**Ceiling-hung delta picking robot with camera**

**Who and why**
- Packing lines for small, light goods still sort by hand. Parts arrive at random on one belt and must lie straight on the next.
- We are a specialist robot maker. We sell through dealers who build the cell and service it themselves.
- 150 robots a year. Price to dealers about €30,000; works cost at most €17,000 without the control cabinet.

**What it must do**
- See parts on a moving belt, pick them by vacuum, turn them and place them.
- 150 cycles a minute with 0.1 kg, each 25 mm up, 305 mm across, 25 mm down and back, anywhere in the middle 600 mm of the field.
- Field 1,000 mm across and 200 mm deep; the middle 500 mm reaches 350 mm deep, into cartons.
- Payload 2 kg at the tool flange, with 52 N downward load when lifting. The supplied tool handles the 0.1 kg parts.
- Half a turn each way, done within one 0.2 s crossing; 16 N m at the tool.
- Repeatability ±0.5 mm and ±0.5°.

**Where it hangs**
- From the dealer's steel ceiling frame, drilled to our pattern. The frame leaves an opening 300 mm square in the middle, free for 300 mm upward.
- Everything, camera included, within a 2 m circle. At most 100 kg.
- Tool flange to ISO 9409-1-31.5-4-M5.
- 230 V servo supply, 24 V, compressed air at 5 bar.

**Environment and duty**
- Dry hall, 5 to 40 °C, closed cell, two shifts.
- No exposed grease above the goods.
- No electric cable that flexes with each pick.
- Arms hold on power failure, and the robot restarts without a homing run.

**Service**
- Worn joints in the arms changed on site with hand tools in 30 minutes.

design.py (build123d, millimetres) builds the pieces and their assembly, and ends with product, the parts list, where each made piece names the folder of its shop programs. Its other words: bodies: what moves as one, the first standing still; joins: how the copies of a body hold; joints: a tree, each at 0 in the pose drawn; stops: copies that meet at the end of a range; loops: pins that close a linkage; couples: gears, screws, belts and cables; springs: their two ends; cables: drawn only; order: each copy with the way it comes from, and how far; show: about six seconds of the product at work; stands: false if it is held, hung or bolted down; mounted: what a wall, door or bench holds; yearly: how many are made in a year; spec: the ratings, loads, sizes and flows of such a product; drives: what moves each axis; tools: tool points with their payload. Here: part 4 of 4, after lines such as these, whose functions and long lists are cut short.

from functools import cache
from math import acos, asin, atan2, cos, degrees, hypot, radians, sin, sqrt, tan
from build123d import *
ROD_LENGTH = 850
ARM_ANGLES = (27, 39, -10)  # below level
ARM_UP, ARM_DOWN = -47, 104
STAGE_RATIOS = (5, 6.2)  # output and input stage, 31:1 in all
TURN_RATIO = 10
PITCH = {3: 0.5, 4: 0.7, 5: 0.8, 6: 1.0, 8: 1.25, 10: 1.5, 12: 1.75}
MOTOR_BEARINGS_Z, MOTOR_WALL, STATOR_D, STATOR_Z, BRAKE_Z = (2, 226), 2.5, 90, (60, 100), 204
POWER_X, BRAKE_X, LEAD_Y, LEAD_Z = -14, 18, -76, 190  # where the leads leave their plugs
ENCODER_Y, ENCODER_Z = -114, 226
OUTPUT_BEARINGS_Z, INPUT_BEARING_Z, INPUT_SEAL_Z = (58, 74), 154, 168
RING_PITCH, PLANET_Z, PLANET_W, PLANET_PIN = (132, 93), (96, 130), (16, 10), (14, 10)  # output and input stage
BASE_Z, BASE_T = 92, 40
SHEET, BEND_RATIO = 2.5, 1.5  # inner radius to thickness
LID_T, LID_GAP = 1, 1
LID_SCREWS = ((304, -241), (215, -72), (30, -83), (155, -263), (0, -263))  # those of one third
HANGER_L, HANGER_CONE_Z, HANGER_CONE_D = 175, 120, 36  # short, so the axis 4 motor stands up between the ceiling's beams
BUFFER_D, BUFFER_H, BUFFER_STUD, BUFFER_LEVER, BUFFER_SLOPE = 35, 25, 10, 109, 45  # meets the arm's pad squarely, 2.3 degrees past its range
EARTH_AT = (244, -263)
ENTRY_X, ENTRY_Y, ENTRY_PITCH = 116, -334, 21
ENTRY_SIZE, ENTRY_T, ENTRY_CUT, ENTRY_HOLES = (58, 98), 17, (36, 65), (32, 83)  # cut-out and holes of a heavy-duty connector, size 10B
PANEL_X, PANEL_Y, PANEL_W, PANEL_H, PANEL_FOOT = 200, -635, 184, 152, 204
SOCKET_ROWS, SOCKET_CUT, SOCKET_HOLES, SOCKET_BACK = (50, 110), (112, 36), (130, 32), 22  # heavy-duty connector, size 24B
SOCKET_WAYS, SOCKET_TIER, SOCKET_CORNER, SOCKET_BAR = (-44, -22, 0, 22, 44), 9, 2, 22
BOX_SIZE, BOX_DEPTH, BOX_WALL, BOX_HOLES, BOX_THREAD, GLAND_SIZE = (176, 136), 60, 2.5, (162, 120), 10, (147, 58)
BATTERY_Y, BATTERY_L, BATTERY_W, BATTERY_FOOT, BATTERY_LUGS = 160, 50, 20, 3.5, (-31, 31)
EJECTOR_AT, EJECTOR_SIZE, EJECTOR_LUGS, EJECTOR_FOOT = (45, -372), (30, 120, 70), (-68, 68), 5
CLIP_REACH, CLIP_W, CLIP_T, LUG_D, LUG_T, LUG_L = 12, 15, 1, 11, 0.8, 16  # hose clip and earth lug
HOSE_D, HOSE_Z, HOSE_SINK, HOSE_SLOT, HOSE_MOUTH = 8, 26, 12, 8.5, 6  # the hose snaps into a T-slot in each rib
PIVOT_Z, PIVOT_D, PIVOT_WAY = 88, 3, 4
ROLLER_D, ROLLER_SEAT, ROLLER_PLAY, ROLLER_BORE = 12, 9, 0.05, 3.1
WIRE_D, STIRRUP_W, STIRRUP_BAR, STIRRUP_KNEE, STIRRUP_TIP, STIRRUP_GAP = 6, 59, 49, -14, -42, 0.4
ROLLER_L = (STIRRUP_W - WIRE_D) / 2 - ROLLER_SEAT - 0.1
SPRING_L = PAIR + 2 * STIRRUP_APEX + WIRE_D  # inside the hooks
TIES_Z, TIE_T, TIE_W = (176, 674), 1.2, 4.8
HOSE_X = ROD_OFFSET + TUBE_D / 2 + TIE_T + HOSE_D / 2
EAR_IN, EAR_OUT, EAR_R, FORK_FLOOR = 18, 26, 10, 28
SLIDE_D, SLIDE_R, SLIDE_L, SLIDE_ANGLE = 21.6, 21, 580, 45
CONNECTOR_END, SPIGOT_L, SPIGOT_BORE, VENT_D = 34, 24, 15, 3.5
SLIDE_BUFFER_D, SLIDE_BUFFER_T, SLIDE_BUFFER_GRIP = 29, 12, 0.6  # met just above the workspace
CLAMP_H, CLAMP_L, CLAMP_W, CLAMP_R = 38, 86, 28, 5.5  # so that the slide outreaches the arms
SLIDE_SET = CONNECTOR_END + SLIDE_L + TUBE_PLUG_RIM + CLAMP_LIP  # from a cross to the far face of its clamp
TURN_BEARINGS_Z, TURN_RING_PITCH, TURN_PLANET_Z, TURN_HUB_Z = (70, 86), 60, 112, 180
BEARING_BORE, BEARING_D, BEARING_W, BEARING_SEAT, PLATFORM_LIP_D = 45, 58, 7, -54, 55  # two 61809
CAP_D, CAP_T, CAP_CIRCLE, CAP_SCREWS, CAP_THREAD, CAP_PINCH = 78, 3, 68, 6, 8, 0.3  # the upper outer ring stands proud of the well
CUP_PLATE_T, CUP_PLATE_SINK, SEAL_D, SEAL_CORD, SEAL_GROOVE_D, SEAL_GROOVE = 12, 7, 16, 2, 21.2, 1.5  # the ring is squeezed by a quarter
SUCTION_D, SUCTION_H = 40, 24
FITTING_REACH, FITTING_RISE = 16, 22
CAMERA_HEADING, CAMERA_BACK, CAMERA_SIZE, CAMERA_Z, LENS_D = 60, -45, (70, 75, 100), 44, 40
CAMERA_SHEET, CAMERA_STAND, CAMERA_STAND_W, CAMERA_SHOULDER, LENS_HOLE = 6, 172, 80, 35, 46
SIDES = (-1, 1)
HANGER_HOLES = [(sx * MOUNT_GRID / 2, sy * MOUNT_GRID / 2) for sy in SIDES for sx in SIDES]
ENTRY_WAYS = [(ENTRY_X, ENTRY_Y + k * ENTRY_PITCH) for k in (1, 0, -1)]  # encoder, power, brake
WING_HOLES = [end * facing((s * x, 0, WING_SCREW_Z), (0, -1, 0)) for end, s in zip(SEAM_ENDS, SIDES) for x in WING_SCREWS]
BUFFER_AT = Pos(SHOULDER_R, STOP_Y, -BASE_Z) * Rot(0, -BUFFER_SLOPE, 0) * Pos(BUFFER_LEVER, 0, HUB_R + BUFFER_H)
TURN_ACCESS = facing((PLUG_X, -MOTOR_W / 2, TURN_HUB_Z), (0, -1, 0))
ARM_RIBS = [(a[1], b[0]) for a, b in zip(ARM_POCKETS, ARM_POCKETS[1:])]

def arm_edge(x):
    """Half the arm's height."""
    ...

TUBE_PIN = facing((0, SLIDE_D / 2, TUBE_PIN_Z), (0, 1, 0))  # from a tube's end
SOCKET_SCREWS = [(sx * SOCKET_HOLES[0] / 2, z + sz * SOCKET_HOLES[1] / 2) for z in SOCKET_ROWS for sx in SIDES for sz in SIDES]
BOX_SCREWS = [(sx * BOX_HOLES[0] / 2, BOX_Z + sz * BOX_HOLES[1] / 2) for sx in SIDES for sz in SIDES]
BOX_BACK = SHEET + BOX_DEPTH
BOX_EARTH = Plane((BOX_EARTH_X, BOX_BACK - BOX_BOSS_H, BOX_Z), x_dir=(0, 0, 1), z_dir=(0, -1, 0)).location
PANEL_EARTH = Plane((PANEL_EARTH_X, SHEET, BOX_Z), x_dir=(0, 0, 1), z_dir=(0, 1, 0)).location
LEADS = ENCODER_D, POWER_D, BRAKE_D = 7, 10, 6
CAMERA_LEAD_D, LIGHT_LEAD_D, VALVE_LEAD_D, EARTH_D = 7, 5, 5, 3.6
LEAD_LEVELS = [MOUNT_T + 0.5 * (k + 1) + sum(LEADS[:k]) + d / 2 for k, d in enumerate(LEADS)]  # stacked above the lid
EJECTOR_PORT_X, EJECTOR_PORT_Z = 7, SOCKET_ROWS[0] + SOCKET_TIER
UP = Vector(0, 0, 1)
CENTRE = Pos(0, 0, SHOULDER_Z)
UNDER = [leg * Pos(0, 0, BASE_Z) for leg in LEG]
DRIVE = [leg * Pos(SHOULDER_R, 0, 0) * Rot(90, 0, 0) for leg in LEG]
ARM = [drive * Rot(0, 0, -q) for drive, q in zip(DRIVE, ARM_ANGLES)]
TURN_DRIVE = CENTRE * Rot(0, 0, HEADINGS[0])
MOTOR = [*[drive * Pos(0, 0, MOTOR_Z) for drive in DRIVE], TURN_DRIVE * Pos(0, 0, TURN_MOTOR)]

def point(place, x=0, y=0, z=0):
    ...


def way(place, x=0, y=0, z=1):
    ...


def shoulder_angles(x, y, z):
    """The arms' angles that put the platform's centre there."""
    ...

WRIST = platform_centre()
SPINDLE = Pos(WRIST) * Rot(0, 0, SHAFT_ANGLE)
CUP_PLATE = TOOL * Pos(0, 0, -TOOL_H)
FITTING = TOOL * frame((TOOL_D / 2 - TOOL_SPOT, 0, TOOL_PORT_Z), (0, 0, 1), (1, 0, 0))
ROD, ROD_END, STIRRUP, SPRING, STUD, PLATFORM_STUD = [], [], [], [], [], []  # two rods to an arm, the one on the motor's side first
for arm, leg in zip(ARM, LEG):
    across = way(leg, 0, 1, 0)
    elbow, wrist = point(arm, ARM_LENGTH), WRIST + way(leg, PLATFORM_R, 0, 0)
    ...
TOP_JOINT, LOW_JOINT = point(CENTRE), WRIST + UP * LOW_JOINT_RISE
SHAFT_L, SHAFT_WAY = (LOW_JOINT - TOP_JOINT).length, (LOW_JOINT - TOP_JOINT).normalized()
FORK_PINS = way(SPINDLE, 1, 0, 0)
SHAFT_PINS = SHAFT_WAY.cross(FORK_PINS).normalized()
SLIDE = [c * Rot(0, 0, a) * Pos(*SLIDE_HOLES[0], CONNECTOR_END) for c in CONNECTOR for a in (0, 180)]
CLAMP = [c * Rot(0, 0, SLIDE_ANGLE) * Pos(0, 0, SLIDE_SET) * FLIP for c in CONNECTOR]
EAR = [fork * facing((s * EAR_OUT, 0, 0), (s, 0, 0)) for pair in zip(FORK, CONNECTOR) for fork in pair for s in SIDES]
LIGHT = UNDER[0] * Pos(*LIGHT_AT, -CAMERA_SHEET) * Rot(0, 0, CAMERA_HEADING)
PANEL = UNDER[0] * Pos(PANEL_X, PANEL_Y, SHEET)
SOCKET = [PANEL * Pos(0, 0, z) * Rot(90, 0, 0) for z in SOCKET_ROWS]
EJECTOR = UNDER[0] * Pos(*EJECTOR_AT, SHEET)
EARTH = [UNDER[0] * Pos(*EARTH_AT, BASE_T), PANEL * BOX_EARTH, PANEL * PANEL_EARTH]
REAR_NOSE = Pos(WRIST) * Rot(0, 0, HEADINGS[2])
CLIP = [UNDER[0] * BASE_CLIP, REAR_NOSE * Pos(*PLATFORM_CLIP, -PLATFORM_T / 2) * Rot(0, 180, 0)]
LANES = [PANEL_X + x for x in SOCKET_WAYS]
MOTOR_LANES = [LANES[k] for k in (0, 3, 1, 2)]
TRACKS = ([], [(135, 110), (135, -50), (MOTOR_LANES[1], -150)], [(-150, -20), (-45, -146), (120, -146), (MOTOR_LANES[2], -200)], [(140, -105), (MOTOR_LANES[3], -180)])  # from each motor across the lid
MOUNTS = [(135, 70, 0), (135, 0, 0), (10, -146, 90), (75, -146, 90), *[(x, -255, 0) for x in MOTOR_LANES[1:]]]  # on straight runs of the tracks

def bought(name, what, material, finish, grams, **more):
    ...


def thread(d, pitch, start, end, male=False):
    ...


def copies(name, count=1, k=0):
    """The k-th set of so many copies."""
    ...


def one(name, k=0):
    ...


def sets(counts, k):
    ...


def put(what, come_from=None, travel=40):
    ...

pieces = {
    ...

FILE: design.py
    **bought("Entry frame", "split cable entry frame, size 10, with three slit grommets that grip the cables", "PA6", "black plastic", 105),
    **bought("Terminal box", "die-cast enclosure 176 x 136 x 60, IP65, with foamed-in gasket, bare earth boss and two cut-outs of size 24", "aluminium", "grey paint", 420,
             threads=[thread(5, PITCH[5], (x, y, z), (x, y + s * BOX_THREAD, z)) for holes, y, s in ((BOX_SCREWS, SHEET, 1), (SOCKET_SCREWS, BOX_BACK, -1)) for x, z in holes]
             + [thread(6, PITCH[6], point(BOX_EARTH), point(BOX_EARTH, z=-BOX_THREAD))]),
    **bought("Signal gland", "split cable entry frame, size 24, IP54, with eight slit grommets that grip the cables", "PA6", "black plastic", 160),
    **bought("Power gland", "split cable entry frame, size 24, IP54, with nine slit grommets that grip the cables", "PA6", "black plastic", 155),
    **bought("Ejector", "compact vacuum ejector 140 l/min, 24 V 3 W, with suction and blow-off valves, vacuum switch and silencer", "PBT-GF30", "dark grey plastic", 400),
    **bought("Signal socket", "heavy-duty connector 24B with strain-relief bar, modular: 4 encoders, Ethernet, 24 V, valve signals, compressed air", "aluminium", "grey paint", 240),
    **bought("Power socket", "heavy-duty connector 24B with strain-relief bar, modular, finger-safe: 4 motors 400 V 40 A, 4 brakes, earth", "aluminium", "grey paint", 260),
    **bought("Encoder battery", "sealed in-line encoder battery case with protected lithium cell 3.6 V 2000 mAh", "ABS", "black plastic", 35),
    **bought("Lifting eye", "lifting eye DIN 580 M12", "steel", "zinc steel", 170, threads=[thread(12, PITCH[12], (0, 0, 0), (0, 0, -20), True)]),
    **bought("Arm buffer", "polyurethane buffer 35 x 25 with M8 stud, 90 Shore A", "TPU", "black rubber", 45, threads=[thread(8, PITCH[8], (0, 0, 0), (0, 0, BUFFER_STUD), True)]),
    **{name: {"bought": what} for name, what in {
        "Wing screw": "ISO7380 M6x12", "Lid screw": "ISO7380 M5x10", "Clinch nut": "CLINCH M5", "Panel nut": "CLINCH M5", "Cover screw": "ISO4762 M5x8", "Blanking screw": "ISO7380 M5x10",
        "Stop screw": "ISO4762 M10x50", "Hanger bolt": "ISO4762 M10x70", "Hanger screw": "ISO4762 M10x35", "Cross screw": "ISO4762 M4x25", "Tube pin": "ISO2338 3x22", "Cap screw": "ISO4762 M4x10",
        "Bracket screw": "ISO4762 M10x35", "Bracket dowel": "ISO2338 8x20", "Gearhead screw": "ISO4762 M6x20", "Adapter screw": "ISO4762 M6x25",
        "Hub screw": "ISO4762 M6x16", "Motor screw": "ISO4762 M8x25", "Ring screw": "ISO4762 M6x16", "Turn screw": "ISO7380 M5x16",
        "Arm screw": "ISO4762 M10x35", "Arm dowel": "ISO2338 6x20", "Fork screw": "ISO4762 M6x25", "Clamp screw": "ISO4762 M5x20",
        "Tool seal": "ORING 16x2", "Tool screw": "ISO4762 M5x45", "Camera bracket screw": "ISO4762 M6x80", "Post nut": "ISO7040 M6", "Post dowel": "ISO2338 5x12",
        "Camera screw": "ISO4762 M4x12", "Light screw": "ISO4762 M5x12", "Entry screw": "ISO4762 M5x25", "Panel screw": "ISO4762 M5x12",
        "Socket screw": "ISO4762 M4x14", "Socket nut": "ISO10511 M4", "Battery screw": "ISO4762 M3x6",
        "Box screw": "ISO7380 M5x10", "Gland screw": "ISO4762 M5x25", "Ejector screw": "ISO4762 M5x12", "Clip screw": "ISO7380 M5x10", "Earth screw": "ISO4762 M6x10",
        "Earth stud": "ISO4762 M6x16", "Earth nut": "ISO7040 M6"}.items()},
}
# Screws are class 10.9, zinc-flaked where they show; those of hangers, brackets, drives and links, the ball studs and the spindle's nut go in with medium-strength thread locker.
# The hangers' M10 take 45 N m on wedge-locking washers: 25 kN each, which is 35 MPa under the foot. The ceiling's M12 take 80 N m, on such washers too.
for name in ("Gearhead screw", "Arm screw", "Motor screw", "Entry screw", "Camera bracket screw", "Clamp screw", "Fork screw", "Cross screw", "Tool screw"):
    pieces[name]["finish"] = "zinc steel"
for name in ("Wing screw", "Cover screw", "Blanking screw", "Stop screw"):
    pieces[name]["finish"] = "blackened steel"

GEARHEAD_FIXED = {"Gearhead housing": 1, "Ring gear": 1, "Input housing": 1, "Input ring": 1, "Output bearing outer": 2, "Output seal": 1, "Input bearing outer": 1, "Input seal": 1}
GEARHEAD_OUTPUT = {"Output flange": 1, "Output bearing inner": 2, "Output planet": 3}
GEARHEAD_STAGE = {"Stage carrier": 1, "Input planet": 3}
GEARHEAD_INPUT = {"Input sun": 1, "Input bearing inner": 1}
MOTOR_FIXED = dict.fromkeys(("Motor frame", "Motor stator", "Motor winding", "Front bearing outer", "Rear bearing outer", "Brake magnet", "Encoder board", "Encoder cap", "Power plug", "Brake plug", "Encoder plug"), 1)
MOTOR_TURNING = dict.fromkeys(("Motor rotor", "Front bearing inner", "Rear bearing inner", "Brake disc", "Code disc"), 1)
TURN_TURNING = {"Turn output": 1, "Turn bearing inner": 2, "Turn planet": 3}
FORK_PARTS = {"Fork": 1, "Key": 1, "Fork screw": 2}
SHAFT_HALF = {"End connector": 1, "Sliding tube": 2, "Tube plug": 2, "Tube pin": 2, "Slide buffer": 2, "Slider clamp": 1, "Clamp screw": 2, "Guide bush": 4}
RODS = [f"rod {k + 1}{side}" for k in range(3) for side in "ab"]
ENDS = ("upper", "lower")
FORKS = ("Fork-1", "End connector-1", "Spindle-1", "End connector-2")
WINGS = ("Panel wing-1", "Base wing-1", "Base wing-2")

bodies = {"frame": ["Base plate-1"]}
joins, joints, loops, couples, drives, springs = [], [], [], [], [], []


def hinge(name, on, moves, at, axis, **more):
    joints.append({"name": name, "type": "hinge", "on": on, "moves": moves, "at": at, "axis": axis, **more})


for k, q in enumerate(ARM_ANGLES):
    n, axis = k + 1, -way(DRIVE[k])
    bodies[f"arm {n}"] = sets({"Upper arm": 1, "Arm screw": 8, "Arm dowel": 1, "Ball stud": 2, **GEARHEAD_OUTPUT}, k)
    bodies[f"stage {n}"] = sets(GEARHEAD_STAGE, k)
    bodies[f"rotor {n}"] = sets({**MOTOR_TURNING, **GEARHEAD_INPUT, "Hub screw": 1}, k)
    hinge(f"shoulder {n}", "frame", f"arm {n}", point(DRIVE[k], z=OUTPUT_BEARINGS_Z[1]), axis, range=[ARM_UP - q, ARM_DOWN - q])
    hinge(f"stage {n}", "frame", f"stage {n}", point(DRIVE[k], z=PLANET_Z[0]), axis)
    hinge(f"rotor {n}", "frame", f"rotor {n}", point(MOTOR[k], z=MOTOR_BEARINGS_Z[0]), axis)
    couples += [{"follows": f"stage {n}", "drive": f"shoulder {n}", "ratio": STAGE_RATIOS[0], "between": [one("Stage carrier", k), one("Output flange", k)], "unit": True},
                {"follows": f"rotor {n}", "drive": f"stage {n}", "ratio": STAGE_RATIOS[1], "between": [one("Input sun", k), one("Stage carrier", k)], "unit": True}]
    # 3.18 and 9.55 N m through 31:1 at 95 %. The 0.4 s cycle with 0.1 kg, on a modified sine of 42 m/s2, takes 80 N m RMS and 145 peak in the middle.
    # With 1 kg a cycle takes 0.6 s. Where the arms stretch, the controller's model lowers the acceleration so that no rod carries over 220 N; with 0.1 kg that is
    # 42 m/s2 to a radius of 350, 30 to 450, 12 at the rim and 20 in the cone. With the springs' 200 N a ball then bears 48 degrees off its cup's axis, and the rim is at 84.
    drives.append({"joint": f"shoulder {n}", "by": [one("Motor stator", k), one("Motor rotor", k)], "rated": 93, "peak": 281, "speed": 580, "brake": True})
    joins += [[one("Input sun", k), one("Motor rotor", k), "clamp"], [one("Arm dowel", k), one("Output flange", k), "press"]]
    joins += [[pin, "Base plate-1", "press"] for pin in copies("Bracket dowel", 2, k)]
    joins += [[nut, WINGS[k], "press"] for nut in copies("Clinch nut", 7, k)]
joins += [[nut, WINGS[0], "press"] for nut in copies("Panel nut", 6)] + [[mount, "Base lid-1", "glue"] for mount in copies("Cable mount", len(MOUNTS))]
joins += [["Camera post-1", "Post flange-1", "weld"], *[[pin, "Camera bracket-1", "press"] for pin in copies("Post dowel", 2)]]  # a TIG fillet all round

for r, rod in enumerate(RODS):
    bodies[rod] = sets({"Rod tube": 1, "Cup holder": 2, "Cup": 2, "Spring roller": 4}, r)  # the rollers are free to turn in their seats
    joints.append({"name": f"elbow {rod[4:]}", "type": "ball", "on": f"arm {r // 2 + 1}", "moves": rod, "at": point(ROD[r]), "axis": way(ROD[r], 1, 0, 0)})
    for e in (2 * r, 2 * r + 1):
        joins += [[one("Rod tube", r), one("Cup holder", e), "glue"], [one("Cup", e), one("Cup holder", e), "press"], [one("Pivot pin", e), one("Stirrup", e), "press"]]
    if r:
        loops.append({"between": [rod, "platform"], "type": "ball", "at": point(PLATFORM_STUD[r]), "axis": way(ROD[r])})
bodies[RODS[5]] += copies("Cable tie", 2)
joins += [[tie, "Rod tube-6", "tie"] for tie in copies("Cable tie", 2)]
bodies["platform"] = ["Platform-1", *copies("Ball stud", 6, 1), *copies("Spindle bearing outer", 2), "Outer spacer-1", "Bearing cap-1", *copies("Cap screw", CAP_SCREWS), "Hose clip-2", "Clip screw-2"]
joints.append({"name": "wrist 1a", "type": "ball", "on": RODS[0], "moves": "platform", "at": point(PLATFORM_STUD[0]), "axis": way(ROD[0], 1, 0, 0)})

# A spring pulls its two stirrups together and so holds the open cups on their balls. Its length never changes, so the three stand as one body
# It takes some 300 N to lift a cup off, so rods are changed with spreading pliers between the holders' flats; off the balls the springs hang slack.
for k in range(3):
    for end, label in enumerate(ENDS):
        unit, a, b, spring = f"{label} spring unit {k + 1}", 4 * k + end, 4 * k + 2 + end, one("Spring", 2 * k + end)
        bodies[unit] = [spring, *[one(name, e) for name in ("Stirrup", "Pivot pin") for e in (a, b)]]
        hinge(f"{label} stirrup {k + 1}", RODS[2 * k], unit, point(STIRRUP[a]), way(STIRRUP[a], 0, 1, 0))
        loops += [{"between": [unit, RODS[2 * k + 1]], "at": point(STIRRUP[b], y=s * (ROLLER_SEAT + ROLLER_L / 2)), "axis": way(STIRRUP[b], 0, 1, 0)} for s in SIDES]  # one in each roller
        springs.append({"copy": spring, "from": [unit, point(SPRING[2 * k + end], z=-SPRING_L / 2)], "to": [unit, point(SPRING[2 * k + end], z=SPRING_L / 2)]})

bodies["drive fork"] = sets({**TURN_TURNING, **FORK_PARTS}, 0) + copies("Cross bush", 2, 0)
bodies["rotor 4"] = sets({**MOTOR_TURNING, "Hub screw": 1}, 3) + ["Turn sun-1"]
bodies["spindle"] = [*copies("Cross bush", 2, 2), "Spindle-1", *copies("Spindle bearing inner", 2), "Inner spacer-1", "Spindle nut-1",
                     "Tool body-1", "Tool dowel-1", "Cup plate-1", "Tool seal-1", *copies("Tool screw", 4), "Suction cup-1", "Hose fitting-1"]
for k, label in enumerate(ENDS):
    bodies[f"{label} cross"] = sets({"Cross": 1, "Cross pin": 4, "Cross screw": 4}, k)
    bodies[f"{label} shaft"] = sets(SHAFT_HALF, k) + copies("Cross bush", 2, 2 * k + 1)
    joins += [[bush, one("Slider clamp", k), how] for bush in copies("Guide bush", 4, k) for how in ("press", "snap")]
    joins += [[tube, one(name, k), how] for tube in copies("Sliding tube", 2, k) for name, how in (("Slider clamp", "clamp"), ("End connector", "glue"))]
    joins.append([one("Spindle bearing inner", k), "Spindle-1", "press"])
for k, fork in enumerate(FORKS):
    joins += [[bush, fork, "press"] for bush in copies("Cross bush", 2, k)]
for k, tube in enumerate(copies("Sliding tube", 4)):
    joins += [[one("Tube plug", k), tube, "glue"], [one("Slide buffer", k), tube, "press"], [one("Tube pin", k), one("End connector", k // 2), "press"]]
joins += [["Turn sun-1", "Motor rotor-4", "clamp"], ["Turn plug-1", "Turn housing-1", "press"], ["Fork-1", "Turn output-1", "clamp"], ["Tool dowel-1", "Tool body-1", "press"]]
# The slide runs from 664 to 1160 between the crosses. Stretched straight, the arms reach 1157, so they never pull on it, and it needs no lower stop of theirs.
# If all three overrun upward they land on its four buffers with 3.2 kN at most, which pass from face to face: 0.8 kN in a tube, and 200 MPa in a cross's hardened pin.
SLIDE_IN, SLIDE_OUT = SLIDE_SET + CONNECTOR_END + SLIDE_BUFFER_T - SHAFT_L, 2 * (SLIDE_SET - CLAMP_H) - SHAFT_L
hinge("axis 4", "frame", "drive fork", point(CENTRE, z=TURN_BEARINGS_Z[1]), UP, range=[-180, 180])
hinge("rotor 4", "frame", "rotor 4", point(MOTOR[3], z=MOTOR_BEARINGS_Z[0]), UP)
hinge("upper cross", "drive fork", "upper cross", TOP_JOINT, FORK_PINS)
hinge("upper shaft", "upper cross", "upper shaft", TOP_JOINT, SHAFT_PINS)
joints.append({"name": "shaft slide", "type": "slide", "on": "upper shaft", "moves": "lower shaft", "at": point(CLAMP[0]), "axis": SHAFT_WAY, "range": [SLIDE_IN, SLIDE_OUT]})
hinge("lower cross", "lower shaft", "lower cross", LOW_JOINT, SHAFT_PINS)
hinge("spindle", "platform", "spindle", point(SPINDLE, z=BEARING_SEAT + BEARING_W), UP)
loops += [{"between": ["lower cross", "spindle"], "at": LOW_JOINT + FORK_PINS * (s * (EAR_IN + EAR_OUT) / 2), "axis": FORK_PINS} for s in SIDES]  # one in each ear
couples.append({"follows": "rotor 4", "drive": "axis 4", "ratio": TURN_RATIO, "between": ["Turn sun-1", "Turn output-1"], "unit": True})
# motor and gearhead could give 31 and 93 N m; the servo drive limits them to 20 at the gearhead's output: 16 for the tool, and the rest for friction in crosses, bearings and hose
drives.append({"joint": "axis 4", "by": ["Motor stator-4", "Motor rotor-4"], "rated": 20, "peak": 20, "speed": 1800, "brake": True})

# ---------------------------------------------------------------- order of assembly
DOWN = -UP
order = [put("Base plate-1"), put(copies("Bracket dowel", 6), DOWN), put(copies("Gearhead bracket", 3), DOWN), put(copies("Bracket screw", 6), UP, 60), put(copies("Hanger", 3), UP)]
for k in range(3):
    for hole, washer, bolt in zip(HANGER_HOLES, copies("Hanger washer", 4, k), sets({"Hanger screw": 2, "Hanger bolt": 2}, k)):
        order += [{"put": [copy], "path": [UP * lift, way(UNDER[k], *hole, 0)]} for copy, lift in ((washer, 5), (bolt, 75))]  # in from the side, between foot and head
for k in range(3):
    back = way(DRIVE[k])
    order += [put(sets({**GEARHEAD_FIXED, **GEARHEAD_OUTPUT, **GEARHEAD_STAGE, **GEARHEAD_INPUT}, k), back, 70), put(copies("Gearhead screw", 8, k), back),
              put(one("Motor adapter", k), back, 50), put(copies("Adapter screw", 4, k), back, 80), put(one("Arm dowel", k), -back),
              {"group": f"arm {k + 1}", "steps": [put(one("Upper arm", k)), put(one("Ball stud", 2 * k), back), put(one("Ball stud", 2 * k + 1), -back)]},
              put(f"@arm {k + 1}", -back, 20), put(copies("Arm screw", 8, k), -back, 50)]
for k in range(3):
    back = way(DRIVE[k])
    order += [put(sets({**MOTOR_FIXED, **MOTOR_TURNING}, k), back, 70), put(copies("Motor screw", 4, k), back), put(one("Hub screw", k), DOWN, 90), put(one("Access plug", k), DOWN),
              {"group": f"stop {k + 1}", "steps": [put(one("Stop block", k)), put(one("Arm buffer", k), -way(UNDER[k] * BUFFER_AT), 20)]}, put(f"@stop {k + 1}", UP, 60), put(copies("Stop screw", 2, k), UP, 60),
              {"group": f"wing {k + 1}", "steps": [put(WINGS[k]), put(copies("Clinch nut", 7, k), UP), *([] if k else [put(copies("Panel nut", 6), DOWN)]), put(one("Entry frame", k), DOWN),
                                                   put(sets({"Entry screw": 4, "Cover screw": 1, "Blanking screw": 2}, k), DOWN)]},
              put(f"@wing {k + 1}", UP, 70), *[put(copies("Wing screw", 2, 2 * k + j), way(UNDER[k] * WING_HOLES[2 * j]), 15) for j in range(2)]]
order += [
    put("Adapter ring-1", UP, 90), put(copies("Ring screw", 4), UP), put("Base lid-1", UP, HANGER_L + 5), put(copies("Lid screw", 3 * len(LID_SCREWS)), UP),
    put(["Turn housing-1", *copies("Turn bearing outer", 2), *sets(TURN_TURNING, 0), "Turn sun-1"], UP, 120), put(copies("Turn screw", 4), DOWN), put("Key-1", FORK_PINS, 20),
    put(sets({**MOTOR_FIXED, **MOTOR_TURNING}, 3), UP, 70), put(copies("Motor screw", 4, 3), UP), put("Hub screw-4", way(TURN_DRIVE, 0, -1, 0), 70),
    put("Turn plug-1", way(TURN_DRIVE * TURN_ACCESS), 20), put(copies("Lifting eye", 2), UP), put(copies("Cable mount", len(MOUNTS)), UP),
    put("Earth washer-1", UP), put("Earth lug-1", UP), put("Earth screw-1", UP), put("Hose clip-1", UP), put("Clip screw-1", UP),
]


def pins(k):
    return [put(one(name, e), way(EAR[e]), 30) for e in (2 * k, 2 * k + 1) for name in ("Cross pin", "Cross screw")]


for k in range(4):
    order += [{"group": f"tube {k + 1}", "steps": [put(one("Sliding tube", k)), put(one("Tube plug", k), way(SLIDE[k]), 50)]},
              {"group": f"fork {k + 1}", "steps": [put(FORKS[k]), *[put(one("Cross bush", e), way(EAR[e]), 12) for e in (2 * k, 2 * k + 1)]]}]
for k in range(2):
    order.append({"group": f"clamp {k + 1}", "steps": [put(one("Slider clamp", k)), put(copies("Guide bush", 2, 2 * k), -way(CLAMP[k]), 30), put(copies("Guide bush", 2, 2 * k + 1), way(CLAMP[k]), 30)]})
    steps = [put(f"@fork {2 * k + 2}")]
    for e in (2 * k, 2 * k + 1):
        steps += [put(f"@tube {e + 1}", way(SLIDE[e])), put(one("Tube pin", e), way(SLIDE[e] * TUBE_PIN)), put(one("Slide buffer", e), way(SLIDE[e]), SLIDE_L + 10)]
    order.append({"group": f"half {k + 1}", "steps": steps})
order += [
    {"group": "platform", "steps": [
        put("Platform-1"), *[put(one("Ball stud", 6 + r), -way(PLATFORM_STUD[r]), 20) for r in range(6)],
        put(["Spindle bearing outer-1", "Spindle bearing inner-1"], UP, 80), put(["Outer spacer-1", "Inner spacer-1"], UP, 70), put(["Spindle bearing outer-2", "Spindle bearing inner-2"], UP, 70),
        put("Bearing cap-1", UP, 60), put(copies("Cap screw", CAP_SCREWS), UP, 60), put("Hose clip-2", DOWN), put("Clip screw-2", DOWN)]},
    {"group": "shaft", "steps": [
        put("@half 1"), put("@clamp 2", SHAFT_WAY, 420), put("@clamp 1", SHAFT_WAY), put(copies("Clamp screw", 2, 0), way(CLAMP[0], 0, 1, 0)),
        put("@half 2", SHAFT_WAY, 420), put(copies("Clamp screw", 2, 1), way(CLAMP[1], 0, 1, 0)),
        put("Cross-1", -SHAFT_WAY), *pins(1), put("Cross-2", SHAFT_WAY), *pins(3), put("@fork 3", DOWN), *pins(2), put("@platform", DOWN, 90), put("Spindle nut-1", DOWN)]},
    put("@fork 1", DOWN), put(copies("Fork screw", 2), FORK_PINS, 45), put("@shaft", DOWN, 60), *pins(0),
]
for r, rod in enumerate(RODS):
    steps = [put(one("Rod tube", r))]
    for e in (2 * r, 2 * r + 1):
        end, pivot = ROD_END[e], way(ROD_END[e], 0, 1, 0)
        steps += [put(one("Cup holder", e), -way(end), 70), put(one("Cup", e), way(end, -1, 0, 0), 20), put(one("Spring roller", 2 * e), -pivot, 20), put(one("Spring roller", 2 * e + 1), pivot, 20),
                  put(one("Stirrup", e), -way(end), 130), put(one("Pivot pin", e), pivot, 80)]
    order += [{"group": rod, "steps": steps}, put(f"@{rod}", way(ROD[r], 1, 0, 0), 12)]
order += [
    *[put(one("Spring", k), way(SPRING[k], 1, 0, 0)) for k in range(6)], {"put": copies("Cable tie", 2), "in_place": "tied"},
    {"group": "tool", "steps": [put("Tool body-1"), put("Tool dowel-1", UP), put("Hose fitting-1", way(FITTING))]},
    put("@tool", DOWN), put("Tool seal-1", DOWN), put("Cup plate-1", DOWN), put(copies("Tool screw", 4), DOWN, 60), put("Suction cup-1", DOWN),
    {"group": "post", "steps": [put("Post flange-1"), put("Camera post-1", DOWN)]}, put("@post", UP),
    {"group": "vision", "steps": [put("Camera bracket-1"), put(copies("Post dowel", 2), way(LIGHT, -1, 0, 0)), put(["Ring light-1", "Light board-1", "Light diffuser-1"], DOWN),
                                  put(copies("Light screw", 4), UP), put("Camera-1", UP), put(copies("Camera screw", 4), way(LIGHT, -1, 0, 0))]},
    put("@vision", way(LIGHT, 1, 0, 0), 10), put(copies("Camera bracket screw", 4), way(LIGHT, 1, 0, 0), 170), put(copies("Post nut", 4), way(LIGHT, -1, 0, 0), 20),
    {"group": "panel", "steps": [put("Connector panel-1"), put(["Signal socket-1", "Power socket-1"], way(SOCKET[0]), 50), put(copies("Socket screw", 8), way(SOCKET[0])),
                                 put(copies("Socket nut", 8), -way(SOCKET[0]), 8),
                                 put("Earth stud-1", -way(EARTH[2])), *[put(copy, way(EARTH[2])) for copy in ("Earth washer-3", "Earth lug-3", "Earth nut-1")]]},
    {"group": "box", "steps": [put("Terminal box-1"), *[put(copy, way(EARTH[1]), 60) for copy in ("Earth washer-2", "Earth lug-2", "Earth screw-2")]]},
    put("@panel", UP, 60), put(copies("Panel screw", 4), UP), put("@box", -way(SOCKET[0]), 50), put(copies("Box screw", 4), way(SOCKET[0]), 15),
    put(["Signal gland-1", "Power gland-1"], -way(SOCKET[0])), put(copies("Gland screw", 8), -way(SOCKET[0])),
    put(copies("Encoder battery", 4), UP), put(copies("Battery screw", 8), UP), put("Ejector-1", UP), put(copies("Ejector screw", 2), UP),
]


def go(x, y, lift, twist, seconds):
    angles = shoulder_angles(x, y, WRIST.Z + lift)
    return {"move": {**{f"shoulder {k + 1}": round(a - q, 1) for k, (a, q) in enumerate(zip(angles, ARM_ANGLES))}, "axis 4": twist}, "seconds": seconds}


PICK, PLACE, SECOND_PICK, LIFT = (-400, 160), (420, -160), (-120, -400), 85
show = [go(*PICK, LIFT, 0, 0.8), go(*PICK, 2, 0, 0.35), go(*PICK, LIFT, 0, 0.35), go(*PLACE, LIFT, 170, 1.0), go(*PLACE, 2, 170, 0.35), go(*PLACE, LIFT, 170, 0.35),
        go(*SECOND_PICK, LIFT, -90, 0.8), go(*SECOND_PICK, 2, -90, 0.35), go(*SECOND_PICK, LIFT, -90, 0.35), go(WRIST.X, WRIST.Y, LIFT, 0, 0.9), go(WRIST.X, WRIST.Y, 0, 0, 0.4)]

# ---------------------------------------------------------------- cables
# The controller's cabinet is left out, and the cables end at the two sockets. From the cabinet come:
# - 230 V three-phase PWM from four 1.5 kW servo drives, 6.6 A rated and 20 A peak to each motor: power socket, 4 x 1.5 mm2 screened, power plug of each motor; the fourth core earths the motor
# - 24 V from the brake relays, 0.9 A each: power socket, 2 x 0.75 mm2, brake plug of each motor
# - 5 V, 0.2 A and the serial line from each drive's encoder input: signal socket, battery case (3.6 V keeps the turn count), encoder plug
# - 24 V, 0.5 A and Ethernet for the camera, and 24 V, 0.75 A from the strobe output for the ring light: signal socket
# - 24 V, 0.15 A, two valve outputs and the vacuum switch's input: signal socket, five-core lead, ejector
# - compressed air, 5 bar: signal socket, 8 mm hose, ejector; from there 2.2 m of 8 x 5 hose along the rear arm to the cup, 60 ml in all, emptied to 0.6 bar in about 40 ms
# - protective earth: power socket, its own housing, each motor, and a 2.5 mm2 lead each to the base, the terminal box and the panel; each has an M6 screw of its own, on bare metal and a serrated washer
# The cabinet's breakers and residual-current device protect the mains side, and electronic fuses the 24 V side.
# The robot runs only inside a closed cell, whose stop buttons and door switches open two contactors ahead of the drives and take the 24 V off the brakes.
# The drives trip on following error and on torque above the controller's model, for in a crash the deep cups stay on their balls.
# The leads keep their sheaths until they are inside the terminal box.
ENCODER_LEVEL, POWER_LEVEL, BRAKE_LEVEL = [BASE_T + LID_T + z for z in LEAD_LEVELS]
ENCODER_WAY, POWER_WAY, BRAKE_WAY = ENTRY_WAYS
SOCKET_Y, GLAND_Y = PANEL_Y + SOCKET_BACK, PANEL_Y + BOX_BACK + ENTRY_T
SIGNAL_Z, POWER_Z = [SHEET + z for z in SOCKET_ROWS]
BATTERY_Z, BATTERY_ENDS = 2 * SHEET + 13, [PANEL_Y + BATTERY_Y + s * BATTERY_L / 2 for s in SIDES]
LEAD_SAG, ENCODER_LOOP = -165, ((265, -380, -170), (375, -340, -170), (425, -330, -100),
                                (385, ENCODER_WAY[1], -29), (175, ENCODER_WAY[1], -29), (*ENCODER_WAY, -70))  # beside and over the motors
EARTH_LOOP = 77  # beside the sockets
RAMP = (-320, -425)  # where the leads change their level in the lanes


def laid(body, corners, widest=80):
    """Points and headings along straight runs, joined by bends as wide as the runs allow."""
    runs = [b - a for a, b in zip(corners, corners[1:])]
    setbacks = [0, *[tan(radians(u.get_angle(v)) / 2) for u, v in zip(runs, runs[1:])], 0]
    through = [[body, corners[0], runs[0].normalized()]]
    for k, corner in enumerate(corners[1:-1], 1):
        u, v = runs[k - 1].normalized(), runs[k].normalized()
        if setbacks[k] < 0.001:
            through.append([body, corner, u])
            continue
        r = min(widest, *[(runs[j].length - 3) / (setbacks[j] + setbacks[j + 1]) for j in (k - 1, k)])
        through += [[body, corner - u * (r * setbacks[k]), u], [body, corner + (v - u).normalized() * (r * (hypot(1, setbacks[k]) - 1)), (u + v).normalized()], [body, corner + v * (r * setbacks[k]), v]]
    return through + [[body, corners[-1], runs[-1].normalized()]]


def cable(d, corners):
    return {"d": d, "finish": "black rubber", "through": laid("frame", corners)}


def on_base(*corners, k=0):
    return [point(UNDER[k], *corner) for corner in corners]


def through_gland(at):
    return [(*at, z) for z in (-ENTRY_T - 2, 1)]


def across_base(k, start, level, z):
    """Up from a gland, or down from the axis 4 motor, along its track into its lane, and there to height z."""
    lane = MOTOR_LANES[k]
    track = [(x, y, level) for x, y in (*TRACKS[k], (lane, RAMP[0]))] if k else []
    return [Vector(start.X, start.Y, point(UNDER[0], z=level if k else z).Z), *on_base(*track, (lane, RAMP[1], z))]


def motor_cable(k, d, x, gland, level, tier):
    """A power or brake cable, from its plug to the power socket."""
    corners, z = [point(MOTOR[k], x, LEAD_Y, LEAD_Z)], POWER_Z + tier
    if k < 3:
        corners += [point(MOTOR[k], x, LEAD_Y, LEAD_Z - 30),
                    *on_base((ENTRY_X + x + 54, gland[1] - 12, LEAD_SAG - 2 * d), (ENTRY_X, gland[1] + 32, LEAD_SAG + 10), (*gland, -50), *through_gland(gland), k=k)]
    return cable(d, corners + across_base(k, corners[-1], level, z) + on_base((MOTOR_LANES[k], SOCKET_Y, z)))

def encoder_cables(k):
    """From the plug to the battery case, with a loop beside each shoulder's motor, and on to the signal socket."""
    corners, lane = [point(MOTOR[k], 0, ENCODER_Y, ENCODER_Z)], MOTOR_LANES[k]
    if k < 3:
        corners += [point(MOTOR[k], 0, ENCODER_Y, ENCODER_Z - 40), *on_base(*ENCODER_LOOP, *through_gland(ENCODER_WAY), k=k)]
    if k:
        corners += across_base(k, corners[-1], ENCODER_LEVEL, BATTERY_Z)
    else:
        corners += on_base((*ENCODER_WAY, ENCODER_LEVEL), (lane, ENTRY_Y - 25, BATTERY_Z + 15), (lane, RAMP[1], BATTERY_Z))
    z = SIGNAL_Z - SOCKET_TIER
    return [cable(ENCODER_D, corners + on_base((lane, BATTERY_ENDS[1], BATTERY_Z))),
            cable(ENCODER_D, on_base((lane, BATTERY_ENDS[0], BATTERY_Z), (lane, BATTERY_ENDS[0] - 14, BATTERY_Z), (lane, GLAND_Y + 14, z), (lane, GLAND_Y, z), (lane, SOCKET_Y, z)))]


def side_lead(d, corners, x, y, lane):
    """Over the batteries and into the signal socket's upper tier."""
    return cable(d, corners + on_base((x, y, UPPER_TIER), (LANES[lane], y, UPPER_TIER), (LANES[lane], GLAND_Y, UPPER_TIER), (LANES[lane], SOCKET_Y, UPPER_TIER)))


def earth_lead(place, side):
    """Inside the terminal box, from a lug to the earth terminal at that end of the power socket."""
    start = point(place, 0, -LUG_L, 2 * LUG_T + EARTH_D / 2)
    terminal = [(side * x, SOCKET_BACK / 2 + SHEET, SOCKET_ROWS[1]) for x in (EARTH_LOOP, (SOCKET_CUT[0] - 1) / 2)]
    return {"d": EARTH_D, "finish": "green plastic", "through": laid("frame", [point(PANEL, *p) for p in (start, (side * EARTH_LOOP, start.Y, start.Z), *terminal)])}


def held(body, place, at, heading):
    return [body, point(place, *at), way(place, *heading).normalized()]


UPPER_TIER, EARTH_LEVEL, IN_CLIP = SIGNAL_Z + SOCKET_TIER, BASE_T + 2 * LUG_T + EARTH_D / 2, CLIP_T + HOSE_D / 2
HOSE_WIDE = STIRRUP_BAR + 15  # round the stirrups
CAMERA_TOP = CAMERA_Z + CAMERA_SIZE[2] + 14
cables = [c for k in range(4) for c in (motor_cable(k, POWER_D, POWER_X, POWER_WAY, POWER_LEVEL, -SOCKET_TIER), motor_cable(k, BRAKE_D, BRAKE_X, BRAKE_WAY, BRAKE_LEVEL, SOCKET_TIER), *encoder_cables(k))]
cables += [
    side_lead(LIGHT_LEAD_D, [point(LIGHT, 100, 70), point(LIGHT, 100, 70, UPPER_TIER + CAMERA_SHEET)], 60, -530, 0),
    side_lead(CAMERA_LEAD_D, [point(LIGHT, z=CAMERA_TOP), point(LIGHT, z=CAMERA_TOP + 45), *on_base((-60, -560, 190))], -10, -515, 1),
    *[side_lead(d, [point(EJECTOR, s * EJECTOR_PORT_X, -EJECTOR_SIZE[1] / 2, EJECTOR_PORT_Z)], EJECTOR_AT[0] + s * EJECTOR_PORT_X, y, lane)
      for d, s, y, lane in ((HOSE_D, -1, -490, 2), (VALVE_LEAD_D, 1, -470, 3))],
    {"d": EARTH_D, "finish": "green plastic", "through": laid("frame", on_base(
        (LANES[4], EARTH_AT[1] - LUG_L, EARTH_LEVEL), (LANES[4], RAMP[0], EARTH_LEVEL), (LANES[4], RAMP[1], POWER_Z - SOCKET_TIER), (LANES[4], SOCKET_Y, POWER_Z - SOCKET_TIER)))},
    earth_lead(BOX_EARTH, 1), earth_lead(PANEL_EARTH, -1),
    # the hose has a loop at the shoulder for the arm's whole swing, one at the elbow, and one between the platform's clip and the tool for half a turn each way
    {"d": HOSE_D, "finish": "black plastic", "through": [
        *laid("frame", [point(EJECTOR, -EJECTOR_PORT_X, EJECTOR_SIZE[1] / 2, EJECTOR_PORT_Z), point(EJECTOR, -EJECTOR_PORT_X, 150, EJECTOR_PORT_Z),
                        *[point(CLIP[0], CLIP_REACH, y, IN_CLIP) for y in (35, CLIP_W / 2, -CLIP_W)]]),
        held("frame", UNDER[2], (290, 48, 5), (0.1, 0.1, -1)),
        held("frame", UNDER[2], (255, 70, -85), (-1, 0, 0)),
        held("frame", UNDER[2], (222, 35, -45), (0, -0.8, 1)),
        held("arm 3", ARM[2], (52, arm_edge(52) + 20, HOSE_Z - 12), (0.5, -0.6, 0.7)),
        *[held("arm 3", ARM[2], (x, arm_edge(rib[1]) - HOSE_SINK + HOSE_SLOT / 2, HOSE_Z), (1, 0, 0)) for rib in ARM_RIBS for x in rib],
        held("arm 3", ARM[2], (260, arm_edge(260) + 10, 5), (1, 0.2, -0.6)),
        held("arm 3", ARM[2], (325, 36, -100), (0.2, -0.4, -1)),
        held(RODS[5], ROD[5], (HOSE_WIDE, 0, PIVOT_Z), (0, 0, 1)),
        *[held(RODS[5], ROD[5], (HOSE_X, 0, z), (0, 0, 1)) for z in TIES_Z],
        held(RODS[5], ROD[5], (HOSE_WIDE, 0, ROD_LENGTH - PIVOT_Z), (0, 0, 1)),
        held("platform", REAR_NOSE, (84, 95, -42), (0, -1, 0)),
        *[held("platform", CLIP[1], (CLIP_REACH, -s * CLIP_W / 2, IN_CLIP), (0, -1, 0)) for s in SIDES],
        held("platform", REAR_NOSE, (84, -70, -32), (0, -1, -0.1)),
        held("platform", REAR_NOSE, (95, -105, -55), (0.5, 0, -1)),
        held("platform", REAR_NOSE, (105, -60, -76), (-0.2, 1, 0)),
        held("spindle", FITTING, (0, FITTING_RISE, FITTING_REACH), (0, -1, 0))]},
]

product = {
    "name": "Vision-guided delta picking robot",
    "yearly": 150,
    "pieces": pieces,
    "bodies": bodies,
    "joins": joins,
    "joints": joints,
    "loops": loops,
    "couples": couples,
    "springs": springs,
    "stops": [{"joint": "shaft slide", "at": SLIDE_IN, "between": ["Slider clamp-2", "Slide buffer-1"]}, {"joint": "shaft slide", "at": SLIDE_OUT, "between": ["Slider clamp-2", "Slider clamp-1"]}],
    "drives": drives,
    "tools": [{"on": "Suction cup-1", "at": point(CUP_PLATE, z=-CUP_PLATE_T - SUCTION_H), "payload_kg": 2}],  # the flange's rating; this one cup holds 0.4 kg at full speed, and heavier parts take a wider tool
    "cables": cables,
    "order": order,
    "show": show,
    "stands": False,
    "mounted": [*copies("Hanger", 3), "Post flange-1"],
    "spec": {
        "grams": 76100,
        "volts": 230,
        "loads": [{"on": "Cup plate-1", "newtons": 52, "way": DOWN}, {"joint": "axis 4", "newton_metres": 20}],  # 2 kg lifted at 1.6 g, and the drive's limit, which leaves the tool its 16 N m
        # the 0.8 bar are below the atmosphere, and the air runs from cup to fitting
        "flows": [{"of": "air", "bar": 0.8, "in": point(FITTING, 0, FITTING_RISE - 2, FITTING_REACH), "out": point(CUP_PLATE, z=2 - CUP_PLATE_T - SUCTION_H), "bore": 4}],
    },
}
